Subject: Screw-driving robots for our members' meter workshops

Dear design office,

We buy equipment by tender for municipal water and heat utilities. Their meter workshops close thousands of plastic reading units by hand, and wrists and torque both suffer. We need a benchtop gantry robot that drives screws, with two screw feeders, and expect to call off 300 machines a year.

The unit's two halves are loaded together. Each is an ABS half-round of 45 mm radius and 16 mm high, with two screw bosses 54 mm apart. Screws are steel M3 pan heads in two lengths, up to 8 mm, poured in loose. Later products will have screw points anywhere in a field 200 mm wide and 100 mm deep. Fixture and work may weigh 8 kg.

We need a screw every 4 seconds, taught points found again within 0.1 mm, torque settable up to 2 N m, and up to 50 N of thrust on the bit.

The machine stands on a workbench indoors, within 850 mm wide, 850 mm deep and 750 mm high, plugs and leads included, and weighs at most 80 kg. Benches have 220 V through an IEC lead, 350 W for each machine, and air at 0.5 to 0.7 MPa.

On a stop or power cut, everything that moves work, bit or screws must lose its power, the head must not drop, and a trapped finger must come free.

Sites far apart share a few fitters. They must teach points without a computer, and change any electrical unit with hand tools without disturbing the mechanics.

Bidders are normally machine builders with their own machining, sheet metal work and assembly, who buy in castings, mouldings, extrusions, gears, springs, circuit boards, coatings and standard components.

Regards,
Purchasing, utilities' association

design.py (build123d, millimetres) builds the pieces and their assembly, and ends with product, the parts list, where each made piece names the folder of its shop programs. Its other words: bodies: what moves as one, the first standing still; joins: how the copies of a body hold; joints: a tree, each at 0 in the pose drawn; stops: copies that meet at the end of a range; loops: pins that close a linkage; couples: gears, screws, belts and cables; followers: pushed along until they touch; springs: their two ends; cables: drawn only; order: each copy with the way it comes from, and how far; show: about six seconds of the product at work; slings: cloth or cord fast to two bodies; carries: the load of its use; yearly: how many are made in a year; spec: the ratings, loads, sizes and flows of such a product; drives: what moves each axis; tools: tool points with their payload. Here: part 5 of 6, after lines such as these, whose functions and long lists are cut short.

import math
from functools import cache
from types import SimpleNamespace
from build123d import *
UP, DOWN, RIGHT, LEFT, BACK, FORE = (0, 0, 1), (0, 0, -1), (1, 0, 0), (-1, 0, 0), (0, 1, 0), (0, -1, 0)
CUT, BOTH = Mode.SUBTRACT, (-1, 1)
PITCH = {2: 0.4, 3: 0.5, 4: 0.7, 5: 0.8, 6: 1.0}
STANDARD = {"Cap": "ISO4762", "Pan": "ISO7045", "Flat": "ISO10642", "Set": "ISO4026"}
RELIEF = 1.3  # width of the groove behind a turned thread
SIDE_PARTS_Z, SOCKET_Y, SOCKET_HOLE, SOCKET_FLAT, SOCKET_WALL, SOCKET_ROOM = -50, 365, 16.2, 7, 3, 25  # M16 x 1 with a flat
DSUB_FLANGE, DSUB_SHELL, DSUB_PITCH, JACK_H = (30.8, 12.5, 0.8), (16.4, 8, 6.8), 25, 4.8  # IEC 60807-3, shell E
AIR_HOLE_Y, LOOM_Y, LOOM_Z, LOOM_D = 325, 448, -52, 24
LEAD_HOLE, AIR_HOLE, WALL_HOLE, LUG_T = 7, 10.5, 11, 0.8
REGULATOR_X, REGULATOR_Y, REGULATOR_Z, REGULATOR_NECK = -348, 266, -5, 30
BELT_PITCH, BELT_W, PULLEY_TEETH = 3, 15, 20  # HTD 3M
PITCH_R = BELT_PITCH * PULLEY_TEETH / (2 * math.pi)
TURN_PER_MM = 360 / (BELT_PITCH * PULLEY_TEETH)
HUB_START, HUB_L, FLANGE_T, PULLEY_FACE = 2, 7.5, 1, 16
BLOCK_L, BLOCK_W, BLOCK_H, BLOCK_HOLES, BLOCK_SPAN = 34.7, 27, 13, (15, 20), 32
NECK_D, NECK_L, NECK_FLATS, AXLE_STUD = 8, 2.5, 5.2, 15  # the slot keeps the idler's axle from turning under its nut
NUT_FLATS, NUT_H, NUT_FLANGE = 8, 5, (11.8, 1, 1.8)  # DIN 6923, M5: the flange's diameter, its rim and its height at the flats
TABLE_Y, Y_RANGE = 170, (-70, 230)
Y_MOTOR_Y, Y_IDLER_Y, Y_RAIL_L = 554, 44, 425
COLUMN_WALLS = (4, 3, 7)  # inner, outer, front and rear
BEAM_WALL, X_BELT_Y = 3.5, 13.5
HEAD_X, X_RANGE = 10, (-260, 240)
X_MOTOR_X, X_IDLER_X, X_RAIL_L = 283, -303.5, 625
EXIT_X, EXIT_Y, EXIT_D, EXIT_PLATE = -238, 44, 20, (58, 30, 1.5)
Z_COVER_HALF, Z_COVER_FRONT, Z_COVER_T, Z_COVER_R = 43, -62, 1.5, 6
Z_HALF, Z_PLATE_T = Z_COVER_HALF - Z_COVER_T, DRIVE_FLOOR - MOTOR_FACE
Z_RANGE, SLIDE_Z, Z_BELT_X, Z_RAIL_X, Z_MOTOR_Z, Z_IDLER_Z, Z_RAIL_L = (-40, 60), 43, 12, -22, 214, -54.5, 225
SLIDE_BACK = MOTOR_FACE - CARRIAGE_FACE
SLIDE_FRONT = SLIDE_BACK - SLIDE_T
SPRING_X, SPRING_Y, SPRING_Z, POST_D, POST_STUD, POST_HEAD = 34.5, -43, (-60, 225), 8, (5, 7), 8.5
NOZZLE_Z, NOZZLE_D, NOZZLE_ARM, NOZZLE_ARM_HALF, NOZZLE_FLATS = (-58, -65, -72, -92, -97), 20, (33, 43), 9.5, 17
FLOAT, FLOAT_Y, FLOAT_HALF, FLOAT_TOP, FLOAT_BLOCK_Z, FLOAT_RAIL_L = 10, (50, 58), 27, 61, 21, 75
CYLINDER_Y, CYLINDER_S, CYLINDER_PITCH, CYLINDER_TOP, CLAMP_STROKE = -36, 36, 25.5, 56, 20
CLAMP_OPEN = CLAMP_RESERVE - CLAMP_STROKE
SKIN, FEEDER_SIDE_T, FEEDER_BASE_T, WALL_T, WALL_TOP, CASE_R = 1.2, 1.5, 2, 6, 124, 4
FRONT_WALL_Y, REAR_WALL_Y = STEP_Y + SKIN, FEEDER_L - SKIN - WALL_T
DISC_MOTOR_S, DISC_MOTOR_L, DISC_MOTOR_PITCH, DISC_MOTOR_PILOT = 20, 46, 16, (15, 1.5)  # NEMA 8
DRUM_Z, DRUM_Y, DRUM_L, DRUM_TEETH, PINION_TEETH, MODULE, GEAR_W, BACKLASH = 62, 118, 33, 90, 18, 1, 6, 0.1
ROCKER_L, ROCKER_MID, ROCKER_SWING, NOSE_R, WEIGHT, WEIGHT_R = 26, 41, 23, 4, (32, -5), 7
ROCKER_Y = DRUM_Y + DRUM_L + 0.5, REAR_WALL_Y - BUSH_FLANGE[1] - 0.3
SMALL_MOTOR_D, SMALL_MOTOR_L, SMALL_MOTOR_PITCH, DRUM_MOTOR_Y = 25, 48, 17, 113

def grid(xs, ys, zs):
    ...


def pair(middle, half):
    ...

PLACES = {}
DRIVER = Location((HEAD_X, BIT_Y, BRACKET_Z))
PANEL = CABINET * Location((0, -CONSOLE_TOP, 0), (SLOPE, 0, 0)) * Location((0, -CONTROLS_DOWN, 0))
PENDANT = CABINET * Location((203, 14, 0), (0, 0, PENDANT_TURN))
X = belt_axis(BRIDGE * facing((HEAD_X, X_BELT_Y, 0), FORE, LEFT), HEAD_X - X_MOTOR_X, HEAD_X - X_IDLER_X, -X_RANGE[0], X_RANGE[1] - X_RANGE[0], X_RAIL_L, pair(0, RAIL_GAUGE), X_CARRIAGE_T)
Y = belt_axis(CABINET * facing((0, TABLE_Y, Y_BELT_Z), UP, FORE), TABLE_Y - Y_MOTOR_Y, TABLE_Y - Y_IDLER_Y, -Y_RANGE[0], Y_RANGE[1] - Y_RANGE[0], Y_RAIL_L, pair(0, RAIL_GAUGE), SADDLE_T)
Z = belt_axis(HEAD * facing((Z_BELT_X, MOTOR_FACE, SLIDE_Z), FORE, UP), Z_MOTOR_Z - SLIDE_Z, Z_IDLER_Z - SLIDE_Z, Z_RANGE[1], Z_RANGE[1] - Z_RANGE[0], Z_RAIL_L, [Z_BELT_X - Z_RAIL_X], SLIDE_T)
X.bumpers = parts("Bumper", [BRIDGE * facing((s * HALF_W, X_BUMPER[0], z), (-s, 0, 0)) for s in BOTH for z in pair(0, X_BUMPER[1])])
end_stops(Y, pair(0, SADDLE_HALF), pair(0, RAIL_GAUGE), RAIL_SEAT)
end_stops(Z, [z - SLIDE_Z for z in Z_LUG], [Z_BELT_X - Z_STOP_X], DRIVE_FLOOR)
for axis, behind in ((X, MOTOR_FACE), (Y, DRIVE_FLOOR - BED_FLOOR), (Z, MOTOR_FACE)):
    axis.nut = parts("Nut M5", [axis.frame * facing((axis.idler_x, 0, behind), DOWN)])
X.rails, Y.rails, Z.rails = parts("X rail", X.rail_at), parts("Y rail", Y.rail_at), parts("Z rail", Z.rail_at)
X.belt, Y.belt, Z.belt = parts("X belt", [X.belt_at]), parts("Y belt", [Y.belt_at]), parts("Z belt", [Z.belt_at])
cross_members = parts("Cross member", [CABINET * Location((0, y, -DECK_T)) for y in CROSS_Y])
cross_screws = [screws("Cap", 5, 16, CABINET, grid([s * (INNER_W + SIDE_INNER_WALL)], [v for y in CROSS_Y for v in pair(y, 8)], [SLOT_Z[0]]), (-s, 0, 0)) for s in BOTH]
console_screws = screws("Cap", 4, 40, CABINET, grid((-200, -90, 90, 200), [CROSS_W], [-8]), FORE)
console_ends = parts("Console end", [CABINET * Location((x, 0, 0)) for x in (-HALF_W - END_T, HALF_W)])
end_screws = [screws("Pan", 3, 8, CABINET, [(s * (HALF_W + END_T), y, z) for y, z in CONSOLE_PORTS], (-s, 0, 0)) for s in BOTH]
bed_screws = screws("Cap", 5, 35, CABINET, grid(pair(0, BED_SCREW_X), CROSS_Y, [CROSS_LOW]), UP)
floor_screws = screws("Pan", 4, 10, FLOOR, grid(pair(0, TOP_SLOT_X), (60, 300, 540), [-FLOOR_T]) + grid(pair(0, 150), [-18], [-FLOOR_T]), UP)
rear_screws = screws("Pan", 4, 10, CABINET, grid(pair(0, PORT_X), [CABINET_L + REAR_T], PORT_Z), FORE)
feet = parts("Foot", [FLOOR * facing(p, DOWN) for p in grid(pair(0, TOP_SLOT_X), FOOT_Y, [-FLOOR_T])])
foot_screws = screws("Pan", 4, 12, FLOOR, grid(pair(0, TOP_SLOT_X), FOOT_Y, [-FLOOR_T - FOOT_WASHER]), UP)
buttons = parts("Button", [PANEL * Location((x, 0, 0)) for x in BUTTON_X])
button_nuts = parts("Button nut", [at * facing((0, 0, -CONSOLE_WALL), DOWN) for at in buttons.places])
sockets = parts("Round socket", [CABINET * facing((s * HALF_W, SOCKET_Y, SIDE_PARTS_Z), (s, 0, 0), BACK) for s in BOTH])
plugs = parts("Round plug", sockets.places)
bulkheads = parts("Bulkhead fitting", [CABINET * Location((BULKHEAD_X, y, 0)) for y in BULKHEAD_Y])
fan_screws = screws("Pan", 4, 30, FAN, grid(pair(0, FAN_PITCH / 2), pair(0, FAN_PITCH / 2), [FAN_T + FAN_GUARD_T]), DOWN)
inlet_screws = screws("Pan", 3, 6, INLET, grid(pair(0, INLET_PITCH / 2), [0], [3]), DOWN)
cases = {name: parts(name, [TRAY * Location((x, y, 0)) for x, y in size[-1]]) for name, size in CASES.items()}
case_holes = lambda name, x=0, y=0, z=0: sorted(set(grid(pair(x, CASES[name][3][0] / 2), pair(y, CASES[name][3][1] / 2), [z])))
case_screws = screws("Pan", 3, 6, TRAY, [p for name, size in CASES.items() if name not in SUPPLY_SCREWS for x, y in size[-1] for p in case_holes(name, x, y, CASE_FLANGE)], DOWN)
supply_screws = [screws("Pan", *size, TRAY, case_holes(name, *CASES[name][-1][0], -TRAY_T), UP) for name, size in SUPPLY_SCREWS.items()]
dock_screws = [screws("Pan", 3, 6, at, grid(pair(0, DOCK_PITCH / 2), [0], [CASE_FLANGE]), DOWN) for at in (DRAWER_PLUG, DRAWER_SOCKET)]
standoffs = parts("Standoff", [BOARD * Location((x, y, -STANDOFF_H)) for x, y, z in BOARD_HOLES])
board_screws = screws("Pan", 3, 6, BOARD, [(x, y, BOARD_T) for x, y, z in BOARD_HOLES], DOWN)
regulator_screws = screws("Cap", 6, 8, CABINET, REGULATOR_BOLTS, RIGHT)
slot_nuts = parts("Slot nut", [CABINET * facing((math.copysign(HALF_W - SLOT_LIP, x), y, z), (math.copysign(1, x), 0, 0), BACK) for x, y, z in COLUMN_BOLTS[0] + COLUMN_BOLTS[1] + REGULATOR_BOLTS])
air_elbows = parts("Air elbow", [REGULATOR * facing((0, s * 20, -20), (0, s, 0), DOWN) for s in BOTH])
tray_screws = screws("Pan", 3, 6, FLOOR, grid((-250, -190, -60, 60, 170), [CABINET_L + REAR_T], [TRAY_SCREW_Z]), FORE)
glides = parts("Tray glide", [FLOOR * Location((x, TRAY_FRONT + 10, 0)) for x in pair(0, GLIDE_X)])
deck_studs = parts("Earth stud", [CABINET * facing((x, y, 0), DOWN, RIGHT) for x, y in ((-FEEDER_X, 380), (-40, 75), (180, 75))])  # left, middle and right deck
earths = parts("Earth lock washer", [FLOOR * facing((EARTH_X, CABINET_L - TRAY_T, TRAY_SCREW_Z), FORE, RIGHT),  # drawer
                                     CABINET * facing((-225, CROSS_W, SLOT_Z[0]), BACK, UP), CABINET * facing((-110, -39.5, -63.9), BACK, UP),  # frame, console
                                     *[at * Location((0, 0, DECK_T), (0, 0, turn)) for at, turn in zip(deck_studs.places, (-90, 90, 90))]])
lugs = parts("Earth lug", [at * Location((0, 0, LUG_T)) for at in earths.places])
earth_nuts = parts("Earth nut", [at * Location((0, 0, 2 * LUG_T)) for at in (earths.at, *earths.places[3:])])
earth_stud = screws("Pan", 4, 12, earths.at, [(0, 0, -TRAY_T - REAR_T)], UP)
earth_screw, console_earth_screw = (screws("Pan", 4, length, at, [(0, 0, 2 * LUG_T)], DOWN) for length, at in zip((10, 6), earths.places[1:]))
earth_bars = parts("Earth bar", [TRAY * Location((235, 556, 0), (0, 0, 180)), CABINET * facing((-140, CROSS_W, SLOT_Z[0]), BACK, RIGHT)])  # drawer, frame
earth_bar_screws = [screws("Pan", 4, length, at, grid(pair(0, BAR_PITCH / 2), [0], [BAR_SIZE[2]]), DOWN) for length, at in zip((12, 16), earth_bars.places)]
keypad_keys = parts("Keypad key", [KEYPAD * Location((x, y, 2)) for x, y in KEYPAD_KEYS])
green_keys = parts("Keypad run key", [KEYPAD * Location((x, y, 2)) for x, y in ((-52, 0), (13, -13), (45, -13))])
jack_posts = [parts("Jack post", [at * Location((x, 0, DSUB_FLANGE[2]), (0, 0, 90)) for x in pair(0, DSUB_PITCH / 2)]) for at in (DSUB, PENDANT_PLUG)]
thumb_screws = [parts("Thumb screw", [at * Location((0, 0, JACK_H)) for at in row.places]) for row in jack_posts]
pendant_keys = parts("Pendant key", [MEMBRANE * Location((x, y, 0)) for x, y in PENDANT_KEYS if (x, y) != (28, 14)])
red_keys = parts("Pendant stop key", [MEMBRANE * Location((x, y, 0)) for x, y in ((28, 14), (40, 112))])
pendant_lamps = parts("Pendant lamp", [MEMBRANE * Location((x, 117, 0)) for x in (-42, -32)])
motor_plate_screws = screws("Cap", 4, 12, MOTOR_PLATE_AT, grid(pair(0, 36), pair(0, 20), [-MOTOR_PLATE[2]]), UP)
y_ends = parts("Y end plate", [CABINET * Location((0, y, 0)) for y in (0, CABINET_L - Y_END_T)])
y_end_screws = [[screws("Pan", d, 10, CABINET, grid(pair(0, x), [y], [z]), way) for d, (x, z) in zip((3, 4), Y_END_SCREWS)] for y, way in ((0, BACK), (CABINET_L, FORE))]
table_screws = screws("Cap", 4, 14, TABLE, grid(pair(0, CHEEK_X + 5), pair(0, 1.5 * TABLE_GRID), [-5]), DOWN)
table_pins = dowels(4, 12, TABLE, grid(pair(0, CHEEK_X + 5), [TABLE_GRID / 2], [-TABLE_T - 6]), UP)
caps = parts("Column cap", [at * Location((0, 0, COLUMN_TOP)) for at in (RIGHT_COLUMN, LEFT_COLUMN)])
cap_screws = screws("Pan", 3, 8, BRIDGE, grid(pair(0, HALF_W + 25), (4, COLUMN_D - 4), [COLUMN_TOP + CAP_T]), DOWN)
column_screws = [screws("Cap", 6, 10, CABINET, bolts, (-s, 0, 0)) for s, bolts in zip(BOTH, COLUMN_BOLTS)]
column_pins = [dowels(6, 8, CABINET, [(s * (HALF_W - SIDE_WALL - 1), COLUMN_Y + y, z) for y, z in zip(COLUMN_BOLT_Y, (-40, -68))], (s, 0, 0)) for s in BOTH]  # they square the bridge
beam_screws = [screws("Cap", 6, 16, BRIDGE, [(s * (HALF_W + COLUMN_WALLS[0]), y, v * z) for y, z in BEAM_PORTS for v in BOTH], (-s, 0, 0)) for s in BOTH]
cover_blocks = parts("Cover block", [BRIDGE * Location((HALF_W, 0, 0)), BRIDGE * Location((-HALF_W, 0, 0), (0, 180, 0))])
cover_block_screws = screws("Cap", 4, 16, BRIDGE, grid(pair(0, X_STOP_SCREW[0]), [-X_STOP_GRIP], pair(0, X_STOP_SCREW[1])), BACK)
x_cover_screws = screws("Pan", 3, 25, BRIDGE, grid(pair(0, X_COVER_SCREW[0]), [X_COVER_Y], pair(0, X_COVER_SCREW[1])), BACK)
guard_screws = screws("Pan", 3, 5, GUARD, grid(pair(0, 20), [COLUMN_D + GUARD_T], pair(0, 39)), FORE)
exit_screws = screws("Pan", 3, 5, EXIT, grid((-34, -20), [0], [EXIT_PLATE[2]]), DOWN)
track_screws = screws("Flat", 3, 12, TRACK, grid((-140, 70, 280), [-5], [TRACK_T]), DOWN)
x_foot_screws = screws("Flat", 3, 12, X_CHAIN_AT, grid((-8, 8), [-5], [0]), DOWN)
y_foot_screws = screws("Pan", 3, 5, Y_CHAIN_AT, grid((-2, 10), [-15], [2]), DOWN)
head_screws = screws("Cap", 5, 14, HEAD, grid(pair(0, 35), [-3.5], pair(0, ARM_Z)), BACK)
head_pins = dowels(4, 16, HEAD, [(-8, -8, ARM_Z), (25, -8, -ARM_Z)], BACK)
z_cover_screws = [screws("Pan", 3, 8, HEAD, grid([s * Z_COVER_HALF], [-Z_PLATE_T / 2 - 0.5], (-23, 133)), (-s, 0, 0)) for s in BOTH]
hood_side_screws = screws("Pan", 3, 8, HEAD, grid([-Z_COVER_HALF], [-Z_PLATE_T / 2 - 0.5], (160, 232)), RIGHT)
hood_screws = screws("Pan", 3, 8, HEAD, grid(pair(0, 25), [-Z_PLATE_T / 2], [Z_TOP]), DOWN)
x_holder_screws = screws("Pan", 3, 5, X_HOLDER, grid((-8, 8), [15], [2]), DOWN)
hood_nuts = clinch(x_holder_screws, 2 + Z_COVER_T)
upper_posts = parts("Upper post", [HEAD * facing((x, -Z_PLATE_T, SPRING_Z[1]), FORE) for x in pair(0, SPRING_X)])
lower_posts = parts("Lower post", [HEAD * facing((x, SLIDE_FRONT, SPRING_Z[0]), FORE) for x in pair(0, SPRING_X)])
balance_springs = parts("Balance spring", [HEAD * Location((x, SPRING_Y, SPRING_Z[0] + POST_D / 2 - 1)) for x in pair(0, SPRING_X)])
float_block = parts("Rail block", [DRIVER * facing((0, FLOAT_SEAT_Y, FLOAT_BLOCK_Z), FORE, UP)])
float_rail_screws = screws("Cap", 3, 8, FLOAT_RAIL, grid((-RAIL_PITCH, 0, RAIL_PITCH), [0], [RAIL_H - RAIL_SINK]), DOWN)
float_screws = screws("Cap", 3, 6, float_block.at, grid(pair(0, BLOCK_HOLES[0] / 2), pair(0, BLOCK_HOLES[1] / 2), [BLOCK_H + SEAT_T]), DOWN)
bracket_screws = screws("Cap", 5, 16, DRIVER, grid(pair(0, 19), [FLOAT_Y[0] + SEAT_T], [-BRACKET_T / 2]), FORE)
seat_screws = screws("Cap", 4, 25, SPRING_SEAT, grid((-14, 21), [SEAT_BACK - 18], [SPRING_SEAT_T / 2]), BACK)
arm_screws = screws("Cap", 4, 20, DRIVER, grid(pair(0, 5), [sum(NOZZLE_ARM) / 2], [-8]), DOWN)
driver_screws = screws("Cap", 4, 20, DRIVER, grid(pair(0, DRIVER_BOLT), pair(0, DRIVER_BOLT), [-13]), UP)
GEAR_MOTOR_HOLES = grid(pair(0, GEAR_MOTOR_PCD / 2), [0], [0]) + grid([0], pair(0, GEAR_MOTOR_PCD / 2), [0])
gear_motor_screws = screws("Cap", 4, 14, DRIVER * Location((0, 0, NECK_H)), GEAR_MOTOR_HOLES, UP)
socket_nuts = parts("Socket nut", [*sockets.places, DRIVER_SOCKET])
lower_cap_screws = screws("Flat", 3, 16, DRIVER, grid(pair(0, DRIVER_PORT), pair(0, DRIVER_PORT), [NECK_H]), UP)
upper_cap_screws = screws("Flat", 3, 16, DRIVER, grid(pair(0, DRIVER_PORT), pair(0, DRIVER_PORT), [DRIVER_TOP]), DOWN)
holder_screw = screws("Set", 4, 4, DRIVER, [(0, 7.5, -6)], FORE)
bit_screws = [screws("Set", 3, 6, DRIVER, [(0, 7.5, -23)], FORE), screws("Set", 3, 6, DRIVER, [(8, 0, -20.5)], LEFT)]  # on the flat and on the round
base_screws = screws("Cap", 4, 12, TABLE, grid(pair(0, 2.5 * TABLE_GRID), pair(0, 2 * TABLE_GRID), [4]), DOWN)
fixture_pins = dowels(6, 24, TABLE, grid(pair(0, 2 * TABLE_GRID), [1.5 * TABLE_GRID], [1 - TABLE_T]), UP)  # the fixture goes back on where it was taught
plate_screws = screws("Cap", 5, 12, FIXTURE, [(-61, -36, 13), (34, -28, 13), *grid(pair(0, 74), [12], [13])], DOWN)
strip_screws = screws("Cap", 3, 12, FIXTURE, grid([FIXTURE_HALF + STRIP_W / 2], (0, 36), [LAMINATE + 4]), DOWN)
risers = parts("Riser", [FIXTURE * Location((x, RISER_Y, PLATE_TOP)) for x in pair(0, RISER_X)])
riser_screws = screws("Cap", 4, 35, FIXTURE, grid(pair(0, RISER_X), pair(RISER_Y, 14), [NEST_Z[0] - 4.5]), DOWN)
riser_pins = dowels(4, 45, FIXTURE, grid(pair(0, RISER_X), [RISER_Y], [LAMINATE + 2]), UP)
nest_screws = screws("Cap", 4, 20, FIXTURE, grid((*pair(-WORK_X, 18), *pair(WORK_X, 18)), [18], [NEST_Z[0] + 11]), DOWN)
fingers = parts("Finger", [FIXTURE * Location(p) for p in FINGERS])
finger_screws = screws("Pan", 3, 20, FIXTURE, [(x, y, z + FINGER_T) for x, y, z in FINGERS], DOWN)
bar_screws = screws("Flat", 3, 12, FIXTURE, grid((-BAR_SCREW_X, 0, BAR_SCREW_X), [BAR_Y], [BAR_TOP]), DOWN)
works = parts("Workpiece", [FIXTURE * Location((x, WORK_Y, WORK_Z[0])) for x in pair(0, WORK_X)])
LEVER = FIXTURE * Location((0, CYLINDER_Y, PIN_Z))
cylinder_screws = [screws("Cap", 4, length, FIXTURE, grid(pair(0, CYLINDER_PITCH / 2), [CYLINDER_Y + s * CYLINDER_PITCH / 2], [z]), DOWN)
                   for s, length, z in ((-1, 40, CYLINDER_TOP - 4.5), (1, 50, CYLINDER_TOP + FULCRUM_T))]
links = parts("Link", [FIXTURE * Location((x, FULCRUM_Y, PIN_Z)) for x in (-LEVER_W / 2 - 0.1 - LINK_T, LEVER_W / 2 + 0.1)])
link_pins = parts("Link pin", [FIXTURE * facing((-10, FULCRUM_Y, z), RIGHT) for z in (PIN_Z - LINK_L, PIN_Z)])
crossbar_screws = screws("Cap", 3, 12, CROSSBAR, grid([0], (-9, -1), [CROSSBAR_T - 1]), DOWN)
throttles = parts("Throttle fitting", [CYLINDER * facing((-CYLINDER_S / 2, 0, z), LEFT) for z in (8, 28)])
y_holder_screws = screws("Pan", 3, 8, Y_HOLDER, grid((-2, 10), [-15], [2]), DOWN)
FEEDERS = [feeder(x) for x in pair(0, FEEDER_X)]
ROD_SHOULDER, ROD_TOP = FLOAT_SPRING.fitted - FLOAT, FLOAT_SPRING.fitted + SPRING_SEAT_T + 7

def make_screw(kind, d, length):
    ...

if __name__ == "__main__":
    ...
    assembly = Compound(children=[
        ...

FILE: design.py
        *[at * make_screw("Cap", 4, 50) for at in PLACES["Cap screw M4x50"]],  # Cap screw M4x50
        *[at * make_screw("Cap", 5, 12) for at in PLACES["Cap screw M5x12"]],  # Cap screw M5x12
        *[at * make_screw("Cap", 5, 14) for at in PLACES["Cap screw M5x14"]],  # Cap screw M5x14
        *[at * make_screw("Cap", 5, 16) for at in PLACES["Cap screw M5x16"]],  # Cap screw M5x16
        *[at * make_screw("Cap", 5, 35) for at in PLACES["Cap screw M5x35"]],  # Cap screw M5x35
        *[at * make_screw("Cap", 6, 8) for at in PLACES["Cap screw M6x8"]],  # Cap screw M6x8
        *[at * make_screw("Cap", 6, 10) for at in PLACES["Cap screw M6x10"]],  # Cap screw M6x10
        *[at * make_screw("Cap", 6, 16) for at in PLACES["Cap screw M6x16"]],  # Cap screw M6x16
        *[at * make_screw("Cap", 6, 40) for at in PLACES["Cap screw M6x40"]],  # Cap screw M6x40
        *[at * make_screw("Flat", 3, 12) for at in PLACES["Flat screw M3x12"]],  # Flat screw M3x12
        *[at * make_screw("Flat", 3, 16) for at in PLACES["Flat screw M3x16"]],  # Flat screw M3x16
        *[at * make_screw("Flat", 4, 12) for at in PLACES["Flat screw M4x12"]],  # Flat screw M4x12
        *[at * make_screw("Flat", 6, 20) for at in PLACES["Flat screw M6x20"]],  # Flat screw M6x20
        *[at * make_screw("Pan", 3, 5) for at in PLACES["Pan screw M3x5"]],  # Pan screw M3x5
        *[at * make_screw("Pan", 3, 6) for at in PLACES["Pan screw M3x6"]],  # Pan screw M3x6
        *[at * make_screw("Pan", 3, 8) for at in PLACES["Pan screw M3x8"]],  # Pan screw M3x8
        *[at * make_screw("Pan", 3, 10) for at in PLACES["Pan screw M3x10"]],  # Pan screw M3x10
        *[at * make_screw("Pan", 3, 20) for at in PLACES["Pan screw M3x20"]],  # Pan screw M3x20
        *[at * make_screw("Pan", 3, 25) for at in PLACES["Pan screw M3x25"]],  # Pan screw M3x25
        *[at * make_screw("Pan", 4, 6) for at in PLACES["Pan screw M4x6"]],  # Pan screw M4x6
        *[at * make_screw("Pan", 4, 8) for at in PLACES["Pan screw M4x8"]],  # Pan screw M4x8
        *[at * make_screw("Pan", 4, 10) for at in PLACES["Pan screw M4x10"]],  # Pan screw M4x10
        *[at * make_screw("Pan", 4, 12) for at in PLACES["Pan screw M4x12"]],  # Pan screw M4x12
        *[at * make_screw("Pan", 4, 16) for at in PLACES["Pan screw M4x16"]],  # Pan screw M4x16
        *[at * make_screw("Pan", 4, 30) for at in PLACES["Pan screw M4x30"]],  # Pan screw M4x30
        *[at * make_screw("Set", 3, 4) for at in PLACES["Set screw M3x4"]],  # Set screw M3x4
        *[at * make_screw("Set", 3, 5) for at in PLACES["Set screw M3x5"]],  # Set screw M3x5
        *[at * make_screw("Set", 3, 6) for at in PLACES["Set screw M3x6"]],  # Set screw M3x6
        *[at * make_screw("Set", 4, 4) for at in PLACES["Set screw M4x4"]],  # Set screw M4x4
    ])


# ======== The product ========

ALUMINIUM, PROFILE, STEEL, STAINLESS = "aluminium 6061-T6", "aluminium 6063-T6", "steel DC01", "stainless steel 304"
TURNED, PHENOLIC, ACETAL = "stainless steel 303", "phenolic laminate", "acetal (POM)"
SILVER, GREY, BLACK, BLUE = "anodised aluminium", "#c6c6ce paint", "#161616 plastic", "#2f86d6 plastic"


def made(material, finish, *names):
    return {name: {"folder": name.lower().replace(" ", "_").replace("-", "_"), "material": material, "finish": finish} for name in names}


def bought(what, material, finish, grams, *threads, **words):
    return {"bought": what, "material": material, "finish": finish, "grams": grams, **({"threads": list(threads)} if threads else {}), **words}


def thread(male, d, pitch, start, end):
    """A thread between two points, or between two heights on the z axis."""
    start, end = ([0, 0, v] if isinstance(v, (int, float)) else list(v) for v in (start, end))
    return {"male": male, "d": d, "pitch": pitch, "from": start, "to": end}


def tapped(d, spots, depth):
    return [thread(False, d, PITCH[d], (x, y, z), (x, y, z - depth)) for x, y, z in spots]


STEPPER = "NEMA 23 stepper motor 57 x 56, 1.8 degrees, 2.8 A, 1.2 N m"
DRIVER_MOTOR = "brushless planetary gear motor 42 mm, 36 V 100 W, 5.2:1, 1000 rpm, 2 N m peak, Hall sensors"
FEEDER_MOTOR = "DC spur gear motor 25 mm, 24 V 3 W, 60 rpm"
DISC_MOTOR = "NEMA 8 stepper motor 20 x 38, 1.8 degrees, 0.6 A, 0.03 N m, with index encoder"
CLAMP_CYLINDER = f"compact air cylinder, bore 20, stroke {CLAMP_STROKE}, with rod eye and reed switch"
KEYPAD_UNIT = "snap-in membrane keypad with display, RS-485, 24 V 1 W"
PENDANT_UNIT = "teach pendant with 4.3 inch screen, RS-232, 24 V 3 W"
DSUB_PLUG = "moulded D-sub plug, 9 pins, with thumb screws"
STOP_UNIT = "emergency stop button 22 mm, 3 NC contacts, 24 V 3 A"
COUNTER_UNIT = "snap-in feeder controller with 4-digit counter, two motor outputs and a 1 A microstepping drive, 24 V 1 W"
X_CHAIN_UNIT, Y_CHAIN_UNIT = "drag chain 14 x 21, pitch 20, least bend radius 48, with both end brackets", "drag chain 9 x 15, pitch 15, least bend radius 28, with both end brackets"
REGULATOR_UNIT = "air filter regulator G1/4 with gauge, 0.5 to 0.7 MPa"

pieces = {
    **made(PROFILE, SILVER, "Right side", "Left side", "Y bed", "Y cover", "Right column", "Left column", "Beam", "X cover"),
    **made(PROFILE, GREY, "Console"),
    **made(PROFILE, "#4f9a2e paint", "Driver housing"),
    **made(STEEL, GREY, "Left deck", "Right deck", "Middle deck", "Rear panel", "Console end", "Motor guard", "Z cover", "Hood", "Hood side"),
    **made(STEEL, "black paint", "Regulator bracket", "Feeder side"),
    **made(STEEL, "zinc steel", "Tray", "Feeder base", "Motor angle"),
    **made(ALUMINIUM, "aluminium", "Floor"),
    **made(STAINLESS, "stainless steel", "Y end plate", "Column cap", "Cable plate", "Feeder front", "Feeder face", "Feeder back", "Hopper", "Hopper front", "Hopper back",
           "Catch plate", "Index disc", "Hold-down arm", "Hold-down", "Link"),
    **made(ALUMINIUM, SILVER, "Cross member", "Belt clamp", "Belt keeper", "Stop block", "Y motor plate", "Y saddle", "Table", "Cover block", "X carriage", "Chain track",
           "Z plate", "Z slide", "Float plate", "Spring seat", "Driver bracket", "Nozzle arm", "Fulcrum", "Lever", "Crossbar", "Shelf", "Shelf post", "Fence",
           "Front block", "Front wall", "Rear wall", "Leaf base"),
    **made(ALUMINIUM, "dark grey anodised aluminium", "Escapement", "Screw track"),
    **made(ALUMINIUM, "#141414 paint", "Driver flange", "Driver cap"),
    **made("alloy steel 42CrMo4", "blackened steel", "Idler axle"),
    **made(TURNED, "stainless steel", "Float rod", "Nozzle", "Bit holder", "Brush shaft"),
    **made("brass C360", "brass", "Pinion", "Drum axle", "Disc hub", "Brush rocker", "Upper post", "Lower post"),
    **made(PHENOLIC, "#cf6a1c plastic", "Fixture base", "Fixture plate", "Stop strip", "Riser", "Nest plate"),
    **made(ACETAL, "#efe6cf plastic", "Nest", "Back bar", "Finger", "Drum"),
    **made("acrylic", "#4a4038 plastic", "Feeder lid"),
    **made("spring steel", "steel", "Balance spring", "Float spring"),
    **made("stainless spring steel 301", "stainless steel", "Leaf spring"),
    **made("FR4", "green", "Motion board"),
    **{f"{name} rail": bought(f"miniature profile rail MGN12, {length} long", "bearing steel 100Cr6", "steel", round(0.65 * length))
       for name, length in (("X", X_RAIL_L), ("Y", Y_RAIL_L), ("Z", Z_RAIL_L), ("Float", FLOAT_RAIL_L))},
    "Rail block": bought("ball carriage MGN12C, preloaded, with wipers", "bearing steel 100Cr6", "steel", 34,
                         *tapped(3, grid(pair(0, BLOCK_HOLES[0] / 2), pair(0, BLOCK_HOLES[1] / 2), [BLOCK_H]), 3.5)),
    "Stepper": bought(STEPPER, "steel", "black paint", 520), "Stepper shaft": bought(STEPPER, "steel", "steel", 180),
    "Pulley": bought("timing pulley HTD 3M, 20 teeth, 15 wide, bore 8", "aluminium", "aluminium", 14, thread(False, 4, 0.7, (0, 7.5, HUB_L / 2), (0, 4, HUB_L / 2))),
    "Idler": bought("toothed idler HTD 3M, 20 teeth, 15 wide, with two flanges, for two bearings 685", "aluminium", "aluminium", 8),
    **{f"{name} belt": bought(f"timing belt HTD 3M, 15 wide, {2 * axis.span + BELT_PITCH * PULLEY_TEETH:.0f} long", "rubber", "black rubber", round(0.08 * axis.span), flexible=True)
       for name, axis in (("X", X), ("Y", Y), ("Z", Z))},
    "Idler inner ring": {"bought": "BEARING 685"}, "Idler outer ring": {"bought": "BEARING 685"},
    "Idler clip": bought("shaft circlip DIN 471 5 x 0.6, groove 4.8 x 0.7", "spring steel", "blackened spring steel", 0.09, flexible=True),
    "Home sensor": bought("slotted optical sensor, NPN, 24 V 15 mA", "PC", BLACK, 3),
    "Bumper": bought("polyurethane buffer 12 x 15, 90 Shore A, with M4 stud", "polyurethane rubber", "black rubber", 3, thread(True, 4, 0.7, 0, -8)),
    "Foot": bought("rubber foot 25 x 12 with steel washer", "rubber", "black rubber", 8),
    "Slot nut": bought("T-slot nut 6, M6", "steel", "zinc steel", 4, thread(False, 6, 1, 0, -4)),
    "X chain": bought(X_CHAIN_UNIT, "PA6", BLACK, 90, flexible=True), "X chain foot": bought(X_CHAIN_UNIT, "PA6", BLACK, 6), "X chain holder": bought(X_CHAIN_UNIT, "PA6", BLACK, 4),
    "Y chain": bought(Y_CHAIN_UNIT, "PA6", BLACK, 45, flexible=True), "Y chain foot": bought(Y_CHAIN_UNIT, "PA6", BLACK, 1), "Y chain holder": bought(Y_CHAIN_UNIT, "PA6", BLACK, 1),
    "Motor supply": bought("enclosed power supply 230 V to 36 V 9.7 A, 350 W, with terminal cover", "aluminium", "aluminium", 760,
                           *tapped(4, case_holes("Motor supply", z=4), 4)),
    "Logic supply": bought("enclosed power supply 230 V to 24 V 6.5 A, 150 W, with terminal cover", "aluminium", "aluminium", 480,
                           *tapped(3, case_holes("Logic supply", z=3), 3)),
    "Stepper drive": bought("microstepping drive 20 to 50 V, 4.2 A peak", "aluminium", "black paint", 280),
    "Driver controller": bought("brushless screwdriver controller with torque control, 24 to 48 V, 8 A peak", "aluminium", "black paint", 350),
    "Stop contactor": bought("flange-mount contactor with mirror contact, 3 NO 48 V DC 16 A, coil 24 V 2 W", "PA6", "grey plastic", 200),
    "Mains terminals": bought("covered terminal block 6 way, 250 V 15 A", "PA6", "grey plastic", 40),
    "Air valve": bought("solenoid valve 5/2, 24 V 2.5 W, with push-in fittings", "aluminium", "aluminium", 120),
    "Dump valve": bought("solenoid valve 3/2, normally closed, exhausting, 24 V 2.5 W, with push-in fittings", "aluminium", "aluminium", 90),
    "Ejector": bought("vacuum ejector with pressure switch, 24 V 0.5 W", "PA6", BLACK, 40),
    "Standoff": {"bought": "STANDOFF M3x10"}, "Clinch nut": {"bought": "CLINCH M3"},
    "Tray glide": bought("self-adhesive nylon glide strip 10 x 4, 500 long", "PA6", "#e8e8e4 plastic", 23),
    **{f"Drawer {half}": bought(f"floating docking {half}, 72 contacts 250 V 10 A, leading earth contact, 4 air ports", "PC", "grey plastic", 190) for half in ("plug", "socket")},
    "Fan guard": bought("finger guard for a 60 mm fan", "PA6", BLACK, 3),
    "Fan": bought("fan 60 x 25, 24 V 2 W", "PBT-GF30", BLACK, 60),
    "Mains inlet": bought("IEC C14 inlet with fuse 250 V 5 A, slow", "PA6", BLACK, 25),
    "Main switch": bought("rocker switch, double pole, 250 V 16 A", "PA6", "#b5251d plastic", 14),
    "Pendant socket": bought("D-sub socket, 9 pins", "steel", "zinc steel", 10),
    "Pendant plug": bought(DSUB_PLUG, "PVC", BLACK, 16), "Thumb screw": bought(DSUB_PLUG, "steel", BLACK, 2, thread(True, 3, 0.5, 0, -3)),
    "Jack post": bought("D-sub jack post M3", "brass", "chrome", 0.8, thread(True, 3, 0.5, 0, -5), thread(False, 3, 0.5, JACK_H, JACK_H - 4)),
    "Round socket": bought("circular panel socket GX16, 5 pins, 5 A", "zinc", "chrome", 10, thread(True, 16, 1, -SOCKET_WALL, 8.5)),
    "Driver socket": bought("hybrid motor socket M16, 3 power pins 16 A and 5 signal pins", "brass", "chrome", 14, thread(True, 16, 1, -SOCKET_WALL, 8.5)),
    "Socket nut": bought("panel nut M16 x 1", "brass", "chrome", 1.5, thread(False, 16, 1, 0, 2)),
    "Round plug": bought("circular cable plug GX16, 5 pins, 5 A", "zinc", "chrome", 18, thread(False, 16, 1, 2.5, 8.5)),
    "Driver plug": bought("hybrid motor plug M16, 3 power pins 16 A and 5 signal pins", "brass", "chrome", 20, thread(False, 16, 1, 2.5, 8.5)),
    "Plug boot": bought("strain relief boot for an M16 plug", "rubber", "black rubber", 6),
    "Button": bought("metal push button 19 mm, NO, 24 V 2 A", "stainless steel", "chrome", 25, thread(True, 19, 1, 0, -20)),
    "Button nut": bought("panel nut M19 x 1", "brass", "chrome", 3, thread(False, 19, 1, 0, 3)),
    "Emergency stop": bought(STOP_UNIT, "PA6", "chrome", 35, thread(True, 22, 1.5, 0, -16)),
    "Stop knob": bought(STOP_UNIT, "PC", "#c8373a plastic", 8), "Stop knob insert": bought(STOP_UNIT, "aluminium", "chrome", 1),
    "Stop nut": bought("panel nut M22 x 1.5", "PA6", BLACK, 2, thread(False, 22, 1.5, 0, 5)),
    "Keypad": bought(KEYPAD_UNIT, "ABS", "#c9a04a paint", 70), "Keypad face": bought(KEYPAD_UNIT, "PET", BLACK, 6), "Keypad display": bought(KEYPAD_UNIT, "glass", "#46544f plastic", 0.4),
    "Keypad key": bought(KEYPAD_UNIT, "PET", BLUE, 0.1), "Keypad run key": bought(KEYPAD_UNIT, "PET", "#2f9a7c plastic", 0.1),
    "Pendant": bought(PENDANT_UNIT, "ABS", BLACK, 420, *[thread(False, 3, 0.5, *[(PENDANT.inverse() * at * Location((0, 0, z))).position for z in (0, -6.8)]) for at in jack_posts[1].places]),

    "Pendant screen": bought(PENDANT_UNIT, "glass", "#45464c plastic", 30), "Pendant lamp": bought(PENDANT_UNIT, "PC", "#9fb0a4 plastic", 0.01),
    "Pendant key": bought(PENDANT_UNIT, "PET", BLUE, 0.06), "Pendant stop key": bought(PENDANT_UNIT, "PET", "#c8373a plastic", 0.05),
    "Ferrite": bought("moulded ferrite sleeve for a 6 mm cable", "ferrite", BLACK, 22),
    "Air regulator": bought(REGULATOR_UNIT, "aluminium", "black paint", 220, thread(True, REGULATOR_NECK, 1.5, 0, 14),
                            *[thread(False, 13, 1.337, (0, s * 20, -20), (0, s * 11, -20)) for s in BOTH]),
    "Regulator knob": bought(REGULATOR_UNIT, "acetal (POM)", BLACK, 15),
    "Regulator nut": bought("panel ring nut M30 x 1.5", "acetal (POM)", BLACK, 4, thread(False, REGULATOR_NECK, 1.5, 0, 7)),
    "Air elbow": bought("push-in elbow G1/4, tube 6", "brass", "chrome", 18, thread(True, 13, 1.337, 0, -8)),
    "Vacuum elbow": bought("push-in bulkhead elbow M10 x 1, tube 8", "PBT-GF30", "#d8d6cc plastic", 10, thread(True, 10, 1, 0, -8)),
    "Throttle fitting": bought("push-in flow control fitting M5, tube 4", "brass", BLACK, 5, thread(True, 5, 0.8, 0, -4)),
    "Bulkhead fitting": bought("push-in bulkhead union M10 x 1, tube 4", "brass", "chrome", 9, thread(True, 10, 1, 0, -8)),
    "Grommet": bought("rubber grommet for a 12 mm hole, bore 8", "rubber", "black rubber", 1),
    "Loom grommet": bought("rubber sleeve grommet for a 24 mm hole, bore 21.5", "rubber", "black rubber", 3),
    "Air grommet": bought("rubber sleeve grommet for a 10.5 mm hole, bore 6.4", "rubber", "black rubber", 1.5),
    "Deck grommet": bought("rubber grommet for a 7 mm hole in 3 mm plate, bore 4.2", "rubber", "black rubber", 0.3),
    "Feeder grommet": bought("rubber sleeve grommet for a 7 mm hole in 1.2 mm sheet, bore 4.2", "rubber", "black rubber", 0.3),
    **{f"{name} grommet": bought(f"rubber grommet for a {hole} mm hole in {wall:g} mm plate", "rubber", "black rubber", 1)
       for name, hole, wall in (("Wall", WALL_HOLE, WALL_T), ("Column", LOOM_D, COLUMN_WALLS[0]), ("Beam", EXIT_D, BEAM_WALL + EXIT_PLATE[2]), ("Hood", EXIT_D, Z_COVER_T))},
    "Sensor grommet": bought("rubber grommet for a 7 mm hole in 1.5 mm sheet, bore 4.2", "rubber", "black rubber", 0.3),
    "Earth lug": bought("crimp ring terminal M4 for the earth wire", "copper", "zinc steel", 1),
    "Earth bar": bought("brass earth bar, 6 ways with a screw each", "brass", "brass", 32), "Earth stud": {"bought": "STUD M4x10"},
    "Earth lock washer": bought("serrated lock washer M4, DIN 6798", "spring steel", "zinc steel", 0.2),
    "Driver motor": bought(DRIVER_MOTOR, "steel", "steel", 520, *tapped(4, GEAR_MOTOR_HOLES, 8)),
    "Driver shaft": bought(DRIVER_MOTOR, "steel", "steel", 9),
    "Bit": bought("magnetised screwdriver bit PH1, 4 x 120, hardened, with flat", "tool steel", "blackened steel", 11),
    "Nozzle bush": bought("sintered bronze bush 4 x 8 x 8", "sintered bronze SINT-A50, oil-soaked", "bronze, brass-coloured", 2),
    "Height sensor": bought("inductive sensor M8 x 1, range 4 on all metals, 24 V 10 mA", "brass", "chrome", 15, thread(True, 8, 1, -18.5, 21.5)),
    "Clamp cylinder": bought(CLAMP_CYLINDER, "aluminium", "aluminium", 85, *[thread(False, 5, 0.8, (-CYLINDER_S / 2, 0, z), (5 - CYLINDER_S / 2, 0, z)) for z in (8, 28)]),
    "Cylinder rod": bought(CLAMP_CYLINDER, "steel", "chrome", 30),
    "Workpiece": bought("customer's moulded housing", "ABS", "#dcd2c2 plastic", 18, prop=True),
    "Feeder motor": bought(FEEDER_MOTOR, "steel", "steel", 85, *tapped(3, grid(pair(0, SMALL_MOTOR_PITCH / 2), [0], [0]), 5)),
    "Feeder motor shaft": bought(FEEDER_MOTOR, "steel", "steel", 1.7),
    "Vibration motor": bought("enclosed vibration motor on a foot, 24 V 1 W, 6000 rpm, 1.5 N", "steel", "steel", 18),
    "Disc motor": bought(DISC_MOTOR, "steel", "black paint", 85, *tapped(2, grid(pair(0, DISC_MOTOR_PITCH / 2), pair(0, DISC_MOTOR_PITCH / 2), [0]), 2.5)),
    "Disc motor shaft": bought(DISC_MOTOR, "steel", "steel", 1.7),
    "Brush": bought("nylon strip brush on a holder", "PA6", BLACK, 5),
    "Brush bush": bought("flanged plain bush 5 x 7 x 5, flange 11, plastic", "filled pa6 with solid lubricant", "dark grey plastic", 0.22),
    "Feeder sensor": bought("through-beam optical sensor, 24 V 15 mA", "PC", BLUE, 2),
    "Counter": bought(COUNTER_UNIT, "ABS", "#1f62b8 plastic", 15), "Counter window": bought(COUNTER_UNIT, "PC", "#2a2226 plastic", 1),
    "Counter key": bought(COUNTER_UNIT, "PET", "#cfdcea plastic", 0.03), "Counter lamp": bought(COUNTER_UNIT, "PC", "#9fb0a4 plastic", 0.01),
    "Feeder switch": bought("rocker switch 19 x 13, 24 V 3 A", "PA6", BLACK, 4),
    "Feeder foot": bought("rubber foot 12 x 6 with steel washer", "rubber", "black rubber", 1),
    "Link pin": {"bought": "ISO2338 4x20"}, "Rod pin": {"bought": "ISO2338 4x14"},
    "Earth nut": {"bought": "ISO4032 M4"}, "Sensor nut": {"bought": "ISO4035 M8x1"},
    "Nut M5": bought("flange nut M5, smooth, class 8, zinc plated, DIN 6923", "steel, class 8", "zinc steel", 2.1, thread(False, 5, 0.8, 0, NUT_H)),
    "Float nut": {"bought": "ISO10511 M4"}, "Thin nut": {"bought": "ISO4035 M10x1"},
    **{name: {"bought": f"{STANDARD[name.split()[0]]} {name.split()[2]}"} for name in PLACES if " screw M" in name},
    **{name: {"bought": f"ISO2338 {name.split()[1]}"} for name in PLACES if name.startswith("Dowel")}}
pieces["Leaf spring"]["flexible"] = True

for name, threads in {
        "Idler axle": [thread(True, 5, 0.8, -NECK_L - RELIEF, -AXLE_STUD)], **{f"{end} post": [thread(True, 5, 0.8, -RELIEF, -POST_STUD[1])] for end in ("Upper", "Lower")},
        "Float rod": [thread(True, 4, 0.7, -RELIEF, -8), thread(True, 4, 0.7, ROD_TOP - 9, ROD_TOP)], "Drum axle": [thread(True, 5, 0.8, -RELIEF, -5.8)],
        "Nozzle": [thread(True, 10, 1, *NOZZLE_Z[:2])],
        "Z plate": [thread(False, 5, 0.8, (x, -Z_PLATE_T, SPRING_Z[1]), (x, 0, SPRING_Z[1])) for x in pair(0, SPRING_X)],
        "Z slide": [thread(False, 5, 0.8, (x, SLIDE_FRONT, SPRING_Z[0]), (x, SLIDE_BACK, SPRING_Z[0])) for x in pair(0, SPRING_X)],
        "Float plate": tapped(4, [(0, sum(FLOAT_Y) / 2, FLOAT_TOP)], 8.7),
        "Rear wall": [thread(False, 5, 0.8, (0, REAR_WALL_Y, DRUM_Z), (0, REAR_WALL_Y + WALL_T, DRUM_Z))]}.items():
    pieces[name]["threads"] = threads


def names(*items):
    """The copies in rows, lists of rows, and names (of copy 1, unless they carry a number)."""
    found = []
    for item in items:
        if isinstance(item, str):
            found.append(item if item[0] == "@" or item.rpartition("-")[2].isdigit() else f"{item}-1")
        else:
            found += item.copies if hasattr(item, "copies") else names(*item)
    return found


def spot(place, point=(0, 0, 0)):
    return [round(v, 3) for v in (place * Location(point)).position]


def way(place, direction=UP):
    return [round(v, 6) + 0.0 for v in (place * Location(direction)).position - place.position]


def carried(axis):
    return axis.blocks, axis.clamp, axis.keeper, axis.block_screws, axis.clamp_screws, axis.keeper_screws


AXES = (("x", X, "frame", "head"), ("y", Y, "frame", "table"), ("z", Z, "head", "slide"))
SIDES = list(zip(("left", "right"), FEEDERS))

bodies = {
    "frame": [],
    "table": names(carried(Y), "Y saddle", "Table", table_screws, "Fixture base", base_screws, "Fixture plate", plate_screws, "Stop strip", strip_screws, risers, riser_screws,
                   "Nest plate", "Nest", nest_screws, "Back bar", bar_screws, fingers, finger_screws, works, table_pins, fixture_pins, riser_pins,
                   "Clamp cylinder", throttles, cylinder_screws, "Fulcrum",
                   "Y chain", "Y chain holder", y_holder_screws),
    "head": names(carried(X), "X carriage", "Z plate", head_screws, head_pins, Z.stops, Z.stop_screws, Z.rails, Z.rail_screws, Z.motor, Z.motor_screws, Z.axle, Z.inner, Z.clip, Z.nut, Z.belt, Z.sensor,
                  Z.sensor_screws, Z.bumpers, upper_posts, balance_springs, "Z cover", z_cover_screws, "Hood", hood_screws, "Hood side", hood_side_screws, "Vacuum elbow", "Thin nut-1", "Grommet",
                  "Hood grommet", "Sensor grommet", hood_nuts, "X chain holder", x_holder_screws, "X chain"),
    "slide": names(carried(Z), "Z slide", lower_posts, "Float rail", float_rail_screws, "Spring seat", seat_screws, "Height sensor", "Sensor nut", "Float spring"),
    "driver": names(float_block, float_screws, "Float plate", "Float rod", "Float nut", "Driver bracket", bracket_screws, "Nozzle arm", arm_screws, "Nozzle", "Nozzle bush", "Thin nut-2",
                    "Driver flange", "Driver housing", "Driver cap", "Driver motor", driver_screws, lower_cap_screws, upper_cap_screws, gear_motor_screws,
                    "Driver socket", "Socket nut-3", "Driver plug", "Plug boot"),
    "spindle": names("Driver shaft", "Bit holder", "Bit", holder_screw, bit_screws),
    "piston": names("Cylinder rod"), "lever": names("Lever", "Crossbar", crossbar_screws, "Rod pin"), "links": names(links, link_pins),
    **{f"{n} rotor": names(a.shaft, a.pulley, a.set_screw) for n, a, on, moves in AXES},
    **{f"{n} idler": names(a.idler, a.outer) for n, a, on, moves in AXES},
    **{f"{side} drum": names(f.drum) for side, f in SIDES},
    **{f"{side} pinion": names(f.pinion, f.pinion_screw, f.shaft) for side, f in SIDES},
    **{f"{side} disc": names(f.disc, f.hub, f.hub_screws, f.disc_screw, f.disc_shaft) for side, f in SIDES},
    **{f"{side} brush": names(f.brush, f.brush_screws, f.brush_shaft, f.rocker, f.rocker_screw) for side, f in SIDES}}

# Set screws, idler nuts, spring posts, float rod, drum axles, bumpers, the nuts of the round sockets and the screws of the vibrators go in with medium thread lock.
# The idler nuts are tightened to 3 N m.
joins = [
    *[[standoff, "Tray-1", "press"] for standoff in standoffs.copies], *[[glide, "Tray-1", "glue"] for glide in glides.copies],
    *[[nut, "Hood-1", "press"] for nut in hood_nuts.copies],
    *[[nut, sheet.one, "press"] for f in FEEDERS for nuts, sheet in ((f.foot_nuts, f.base), (f.angle_nuts, f.angle), (f.hopper_nuts[0], f.hopper),
                                                                     (f.hopper_nuts[1], f.hopper), (f.hold_nuts, f.hold_down)) for nut in nuts.copies],
    *[[ring, a.idler.one, "press"] for n, a, on, moves in AXES for ring in a.outer.copies],
    *[[ring, a.axle.one, "press"] for n, a, on, moves in AXES for ring in a.inner.copies],  # a push fit between collar and clip
    *[[link, pin, "press"] for link in links.copies for pin in link_pins.copies], ["Rod pin-1", "Lever-1", "press"],
    ["Main switch-1", "Rear panel-1", "snap"], ["Keypad-1", "Console-1", "snap"], ["Plug boot-1", "Driver plug-1", "press"], ["Nozzle bush-1", "Nozzle-1", "press"],
    ["Grommet-1", "Hood side-1", "snap"], ["Loom grommet-1", "Left side-1", "snap"], ["Air grommet-1", "Left side-1", "snap"], ["Deck grommet-1", "Left deck-1", "snap"],
    ["Column grommet-1", "Left column-1", "snap"], ["Beam grommet-1", "Beam-1", "snap"], ["Hood grommet-1", "Hood-1", "snap"], ["Sensor grommet-1", "Hood-1", "snap"],
    *[[pin, f"{deck} deck-1", "press"] for pin, deck in zip(deck_studs.copies, ("Left", "Middle", "Right"))],
    ["Pendant-1", "Right deck-1", "rests"],
    *[[work, "Nest-1", "rests"] for work in works.copies],
    *[[pin, f"{piece}-1", "press"] for row, piece in ((table_pins, "Y saddle"), (fixture_pins, "Table"), (riser_pins, "Fixture plate"), (head_pins, "X carriage"),
                                                          *zip(column_pins, ("Left column", "Right column"))) for pin in row.copies],
    *[join for f in FEEDERS for join in ([f.hopper_back.one, f.hopper.one, "weld"], [f.bushes.copies[0], f.front_wall.one, "press"], [f.bushes.copies[1], f.rear_wall.one, "press"])],
    *[join for f in FEEDERS for join in ([f.switch.one, f.back.one, "snap"], [f.counter.one, f.face.one, "snap"], [f.grommet.one, f.back.one, "snap"], [f.wall_grommet.one, f.front_wall.one, "snap"],
                                         *[[f.lid.one, side, "rests"] for side in f.sides.copies], *[[foot, f.shelf.one, "rests"] for foot in f.feet.copies])]]


def joint(name, kind, on, moves, at, axis, span=None, **more):
    return {"name": name, "type": kind, "on": on, "moves": moves, "at": at, "axis": list(axis), **({"range": list(span)} if span else {}), **more}


RAISED = {"z": Z_RANGE[1]}  # the bit goes up before head or table travel
joints = [
    joint("x", "slide", "frame", "head", spot(X.frame), RIGHT, X_RANGE, after=RAISED),
    joint("y", "slide", "frame", "table", spot(Y.frame), BACK, Y_RANGE, after=RAISED),
    joint("z", "slide", "head", "slide", spot(Z.frame), UP, Z_RANGE),
    joint("float", "slide", "slide", "driver", spot(float_block.at), UP, (0, FLOAT)),
    joint("spindle", "hinge", "driver", "spindle", spot(DRIVER), DOWN),
    joint("clamp", "slide", "table", "piston", spot(LEVER), UP, (CLAMP_OPEN, 0)),
    joint("lever", "hinge", "piston", "lever", spot(LEVER), RIGHT),
    joint("links", "hinge", "table", "links", spot(link_pins.at, (0, 0, 10)), RIGHT),
    *[joint(f"{n} {wheel}", "hinge", on, f"{n} {wheel}", spot(a.frame, (x, 0, 0)), way(a.frame))
      for n, a, on, moves in AXES for wheel, x in (("rotor", a.motor_x), ("idler", a.idler_x))],
    *[joint(f"{side} {name}", "hinge", "frame", f"{side} {name}", spot(row.at), way(row.at))
      for side, f in SIDES for name, row in (("drum", f.drum), ("pinion", f.pinion), ("disc", f.disc))],
    *[joint(f"{side} brush", "hinge", "frame", f"{side} brush", spot(f.brush.at, (0, 0, ROCKER_Y[0])), way(f.brush.at), (0, ROCKER_SWING)) for side, f in SIDES]]

couples = [
    *[{"follows": f"{n} rotor", "drive": n, "ratio": sign * TURN_PER_MM, "between": [a.pulley.one, a.clamp.one], "belt": a.belt.one} for (n, a, on, moves), sign in zip(AXES, (1, 1, -1))],
    *[{"follows": f"{n} idler", "drive": f"{n} rotor", "between": [a.idler.one, a.pulley.one], "belt": a.belt.one} for n, a, on, moves in AXES],
    *[{"follows": f"{side} drum", "drive": f"{side} pinion", "ratio": -PINION_TEETH / DRUM_TEETH, "between": [f.drum.one, f.pinion.one]} for side, f in SIDES]]

# A stepper gives 0.6 N m when running and 1.2 N m at rest, in 1600 steps of 0.0375 mm a turn; each belt strand is set to 37 N,
#   so that the motor's bearing carries 74 of the 75 N that it may, and no strand goes slack at the rated 63 N.
#   X takes 32 N at 5 m/s2, Y 50 N at 4 m/s2 with 8 kg on the table, Z 63.5 N to press the bit home against its springs, just over the rated 63 N.
# Each index disc finds its station by the encoder's index, then turns 50 full steps a screw; the light barrier only says that a screw waits.
drives = [
    *[{"joint": n, "by": names(a.motor, a.shaft), "rated": round(600 / PITCH_R), "peak": round(1200 / PITCH_R), "speed": speed} for (n, a, on, moves), speed in zip(AXES, (800, 800, 400))],
    {"joint": "spindle", "by": names("Driver motor", "Driver shaft"), "rated": 0.85, "peak": 2, "speed": 6000},
    {"joint": "clamp", "by": names("Clamp cylinder", "Cylinder rod"), "rated": 157, "peak": 220, "speed": 100},
    *[{"joint": f"{side} pinion", "by": names(f.motor, f.shaft), "rated": 0.2, "peak": 0.6, "speed": 360} for side, f in SIDES],
    *[{"joint": f"{side} disc", "by": names(f.disc_motor, f.disc_shaft), "rated": 0.02, "peak": 0.03, "speed": 360} for side, f in SIDES]]


# ---- Order of assembly

def put(direction, travel, *items):
    return {"put": names(*items), "from": [round(v, 6) + 0.0 for v in direction], "travel": travel}


def first(*items):
    return {"put": names(*items)}


def drive(*rows):
    """Steps that run in rows of screws."""
    return [put(row.out, row.length + 8, row) for row in rows]


def group(name, direction, travel, *steps):
    """Built aside, then put in as one."""
    return {"group": name, "steps": list(steps)}, put(direction, travel, f"@{name}")


def over_nuts(name, *steps):
    """A group that slides into a feeder from behind, lifted over the nuts of the rear feet."""
    return {"group": name, "steps": list(steps)}, {"put": [f"@{name}"], "path": [[0, 20, 0], [0, 0, 2], [0, 90, 0]]}


def belt_steps(n, a):
    """Sensor, motor, idler, belt with its clamp, rails and blocks go on the bed of an axis."""
    out, behind, half = way(a.frame), way(a.frame, DOWN), len(a.blocks.copies) // 2
    return [put(out, 30, a.sensor), *drive(a.sensor_screws),
            *group(f"{n} motor", behind, 90, first(a.motor, a.shaft), put(out, 30, a.pulley), *drive(a.set_screw)), *drive(a.motor_screws),
            *group(f"{n} idler", out, 45, first(a.idler), put(behind, 10, a.inner.copies[0], a.outer.copies[0]),
                   put(behind, 25, a.axle),  # a sleeve through the empty seat backs the first bearing's inner ring
                   put(out, 10, a.inner.copies[1], a.outer.copies[1]), put(out, 10, a.clip)),  # the second bearing is pressed on both its rings at once
            put(behind, 60, a.nut), {"put": a.belt.copies, "in_place": "wound"}, put(out, 30, a.clamp), put(way(a.frame, LEFT), 25, a.keeper), *drive(a.keeper_screws),
            put(out, 30, a.rails), *drive(a.rail_screws), put(way(a.frame, LEFT), 420, a.blocks.copies[:half]), put(way(a.frame, RIGHT), 420, a.blocks.copies[half:])]


def stop_steps(a):
    half = len(a.bumpers.copies) // 2
    return [put(way(a.frame), 30, a.stops), *drive(*a.stop_screws), put(way(a.frame, RIGHT), 12, a.bumpers.copies[:half]), put(way(a.frame, LEFT), 12, a.bumpers.copies[half:])]


def carriage_steps(a, plate):
    return [put(way(a.frame), 50, plate), *drive(a.clamp_screws, a.block_screws)]


def feeder_steps(side, f):
    return [
        put(UP, 20, f.shelf), *drive(f.shelf_screws), put(UP, 20, f.fences), *drive(f.fence_screws),
        *group(f"{side} feeder", UP, 40,
               first(f.base), put(UP, 10, f.foot_nuts),
               *group(f"{side} vibrator", UP, 70, first(f.leaf_base), put(FORE, 15, f.leaves.copies[0]), put(BACK, 15, f.leaves.copies[1]), put(UP, 20, f.track),
                      *drive(*f.leaf_screws), put(RIGHT, 20, f.shaker), *drive(f.shaker_screws)), *drive(f.leaf_base_screws),
               *over_nuts(f"{side} front wall", first(f.front_wall), put(FORE, 15, f.wall_grommet), put(BACK, 10, f.bushes.copies[0])),
               put(BACK, 100, f.hopper_front), *drive(f.ramp_screws), put(RIGHT, 20, f.catches.copies[0]), put(LEFT, 20, f.catches.copies[1]), *drive(*f.catch_screws),
               *over_nuts(f"{side} drum drive", first(f.angle), put(UP, 10, f.angle_nuts), put(FORE, 25, f.motor, f.shaft), *drive(f.drum_motor_screws),
                          put(BACK, 20, f.pinion), *drive(f.pinion_screw)), *drive(f.angle_screws),
               *group(f"{side} hopper", BACK, 110, first(f.hopper), put(RIGHT, 10, f.hopper_nuts[0]), put(LEFT, 10, f.hopper_nuts[1]), put(BACK, 10, f.hopper_back)),
               *group(f"{side} drum", BACK, 110, first(f.rear_wall), put(FORE, 10, f.bushes.copies[1]), put(FORE, 20, f.drum), put(FORE, 60, f.axle),
                      put(UP, 30, f.rocker), put(FORE, 20, f.brush_shaft), *drive(f.rocker_screw)), *drive(f.wall_screws),
               {"put": f.brush.copies, "path": [way(f.brush.at, (-9, 0, 0)), way(f.brush.at, (0, 70, 0))]}, *drive(f.brush_screws),
               put(UP, 60, f.block), *drive(f.block_screws), put(DOWN, 15, f.feet), *drive(f.foot_screws),
               put(LEFT, 20, f.sides.copies[0]), put(RIGHT, 20, f.sides.copies[1]), *drive(*f.side_screws, *f.hopper_screws),
               *group(f"{side} face", FORE, 100, first(f.face), put(FORE, 20, f.counter, f.digits, f.keys, f.lamp)), *drive(f.face_screws), put(FORE, 80, f.front), *drive(f.front_screws),
               *group(f"{side} escapement", UP, 100, first(f.escapement), put(DOWN, 30, f.disc_motor, f.disc_shaft), *drive(f.disc_motor_screws),
                      put(UP, 20, f.hub), put(UP, 10, f.disc), *drive(f.hub_screws, f.disc_screw), put(UP, 15, f.eyes), *drive(f.eye_screws)), *drive(f.escapement_screws),
               *group(f"{side} hold-down", FORE, 80, first(f.hold_down), put(LEFT, 10, f.hold_nuts), put(RIGHT, 15, f.hold_arm), *drive(f.hold_screws)), *drive(f.arm_screw),
               put(BACK, 50, f.back), *drive(f.back_screws), put(BACK, 12, f.grommet), put(UP, 25, f.switch), put(UP, 15, f.lid))]


PANEL_OUT, PANEL_IN = way(PANEL), way(PANEL, DOWN)
order = [
    first("Right side"), put(LEFT, 30, cross_members), *drive(cross_screws[1]), put(LEFT, 30, "Left side"), *drive(cross_screws[0]),
    put(LEFT, 45, "Round socket-2"), put(RIGHT, 45, "Round socket-1", "Loom grommet"), put(LEFT, 30, "Socket nut-1", "Air grommet"), put(RIGHT, 15, "Socket nut-2"),
    *group("console", FORE, 40, first("Console"), put(BACK, 10, earths.copies[2]), put(BACK, 10, lugs.copies[2]), *drive(console_earth_screw),
           put(PANEL_OUT, 25, "Keypad", "Keypad face", "Keypad display", keypad_keys, green_keys), put(PANEL_OUT, 45, buttons),
           put(PANEL_OUT, 55, "Emergency stop", "Stop knob", "Stop knob insert"), put(PANEL_IN, 45, button_nuts, "Stop nut"),
           put(LEFT, 15, "Console end-1"), put(RIGHT, 15, "Console end-2"), *drive(*end_screws)), *drive(console_screws),
    put(BACK, 10, earths.copies[1]), put(BACK, 10, lugs.copies[1], earth_bars.copies[1]), *drive(earth_screw, earth_bar_screws[1]),
    put(UP, 20, "Left deck", "Middle deck", "Right deck"), put(UP, 15, "Deck grommet", deck_studs), put(UP, 30, bulkheads),
    put(DOWN, 12, earths.copies[3:]), put(DOWN, 12, lugs.copies[3:]), put(DOWN, 12, earth_nuts.copies[1:]),
    *[step for f in FEEDERS for step in (put(UP, 20, f.posts), *drive(*f.post_screws))],
    *group("Y module", UP, 80, first("Y bed"), put(DOWN, 15, "Y motor plate"), *drive(motor_plate_screws), *belt_steps("y", Y), *stop_steps(Y), *carriage_steps(Y, "Y saddle"),
           put(UP, 30, "Y cover"), put(FORE, 15, "Y end plate-1"), put(BACK, 15, "Y end plate-2"), *drive(*y_end_screws[0], *y_end_screws[1])), *drive(bed_screws),
    put(UP, 20, table_pins), *group("table plate", UP, 20, first("Table"), put(UP, 30, fixture_pins)), *drive(table_screws),
    *group("floor", DOWN, 50, first("Floor"), put(UP, 15, "Drawer socket"), *drive(dock_screws[1])), *drive(floor_screws), put(DOWN, 20, feet), *drive(foot_screws), put(BACK, 400, slot_nuts),

    *group("bridge", UP, 130, first("Beam"), *belt_steps("x", X), *carriage_steps(X, "X carriage"), put(FORE, 20, head_pins), put(BACK, 30, "Motor guard"), *drive(guard_screws),
           *group("left column", LEFT, 20, first("Left column"), put(RIGHT, 15, "Column grommet")), put(RIGHT, 20, "Right column"), *drive(*beam_screws), put(UP, 15, caps, "Cable plate", "Chain track"),
           *drive(cap_screws, exit_screws, track_screws), put(UP, 15, "Beam grommet"), put(FORE, 25, cover_blocks), *drive(cover_block_screws),
           put(RIGHT, 12, X.bumpers.copies[:2]), put(LEFT, 12, X.bumpers.copies[2:]), put(FORE, 30, "X cover"), *drive(x_cover_screws)),
    put(RIGHT, 35, column_pins[0]), put(LEFT, 35, column_pins[1]), *drive(*column_screws),
    *group("Z module", FORE, 90, first("Z plate"), *belt_steps("z", Z), *stop_steps(Z), put(FORE, 20, upper_posts)), *drive(head_screws),
    *carriage_steps(Z, "Z slide"), put(FORE, 20, lower_posts), put(LEFT, 30, "Balance spring-1"), put(RIGHT, 30, "Balance spring-2"), put(FORE, 20, "Float rail"), *drive(float_rail_screws),
    *group("float", UP, 70, first("Float plate"), put(BACK, 20, float_block), *drive(float_screws), put(UP, 20, "Float rod"), put(FORE, 20, "Driver bracket"), *drive(bracket_screws),
           put(DOWN, 20, "Nozzle arm"), *drive(arm_screws), put(DOWN, 25, "Nozzle"), put(UP, 12, "Thin nut-2"), put(DOWN, 12, "Nozzle bush")),
    put(UP, 55, "Float spring"), put(UP, 25, "Spring seat"), *drive(seat_screws), put(UP, 15, "Float nut"), put(UP, 40, "Height sensor"), put(UP, 15, "Sensor nut"),
    *group("driver", UP, 145, first("Driver flange"), put(UP, 40, "Driver motor", "Driver shaft"), *drive(gear_motor_screws), put(UP, 100, "Driver housing"), *drive(lower_cap_screws),
           put(DOWN, 25, "Bit holder"), *drive(holder_screw), put(DOWN, 35, "Bit"), *drive(*bit_screws),
           *group("driver cap", UP, 20, first("Driver cap"), put(DOWN, 20, "Driver socket"), put(UP, 12, "Socket nut-3")), *drive(upper_cap_screws)), *drive(driver_screws),
    put(UP, 330, "Z cover"), *drive(*z_cover_screws),
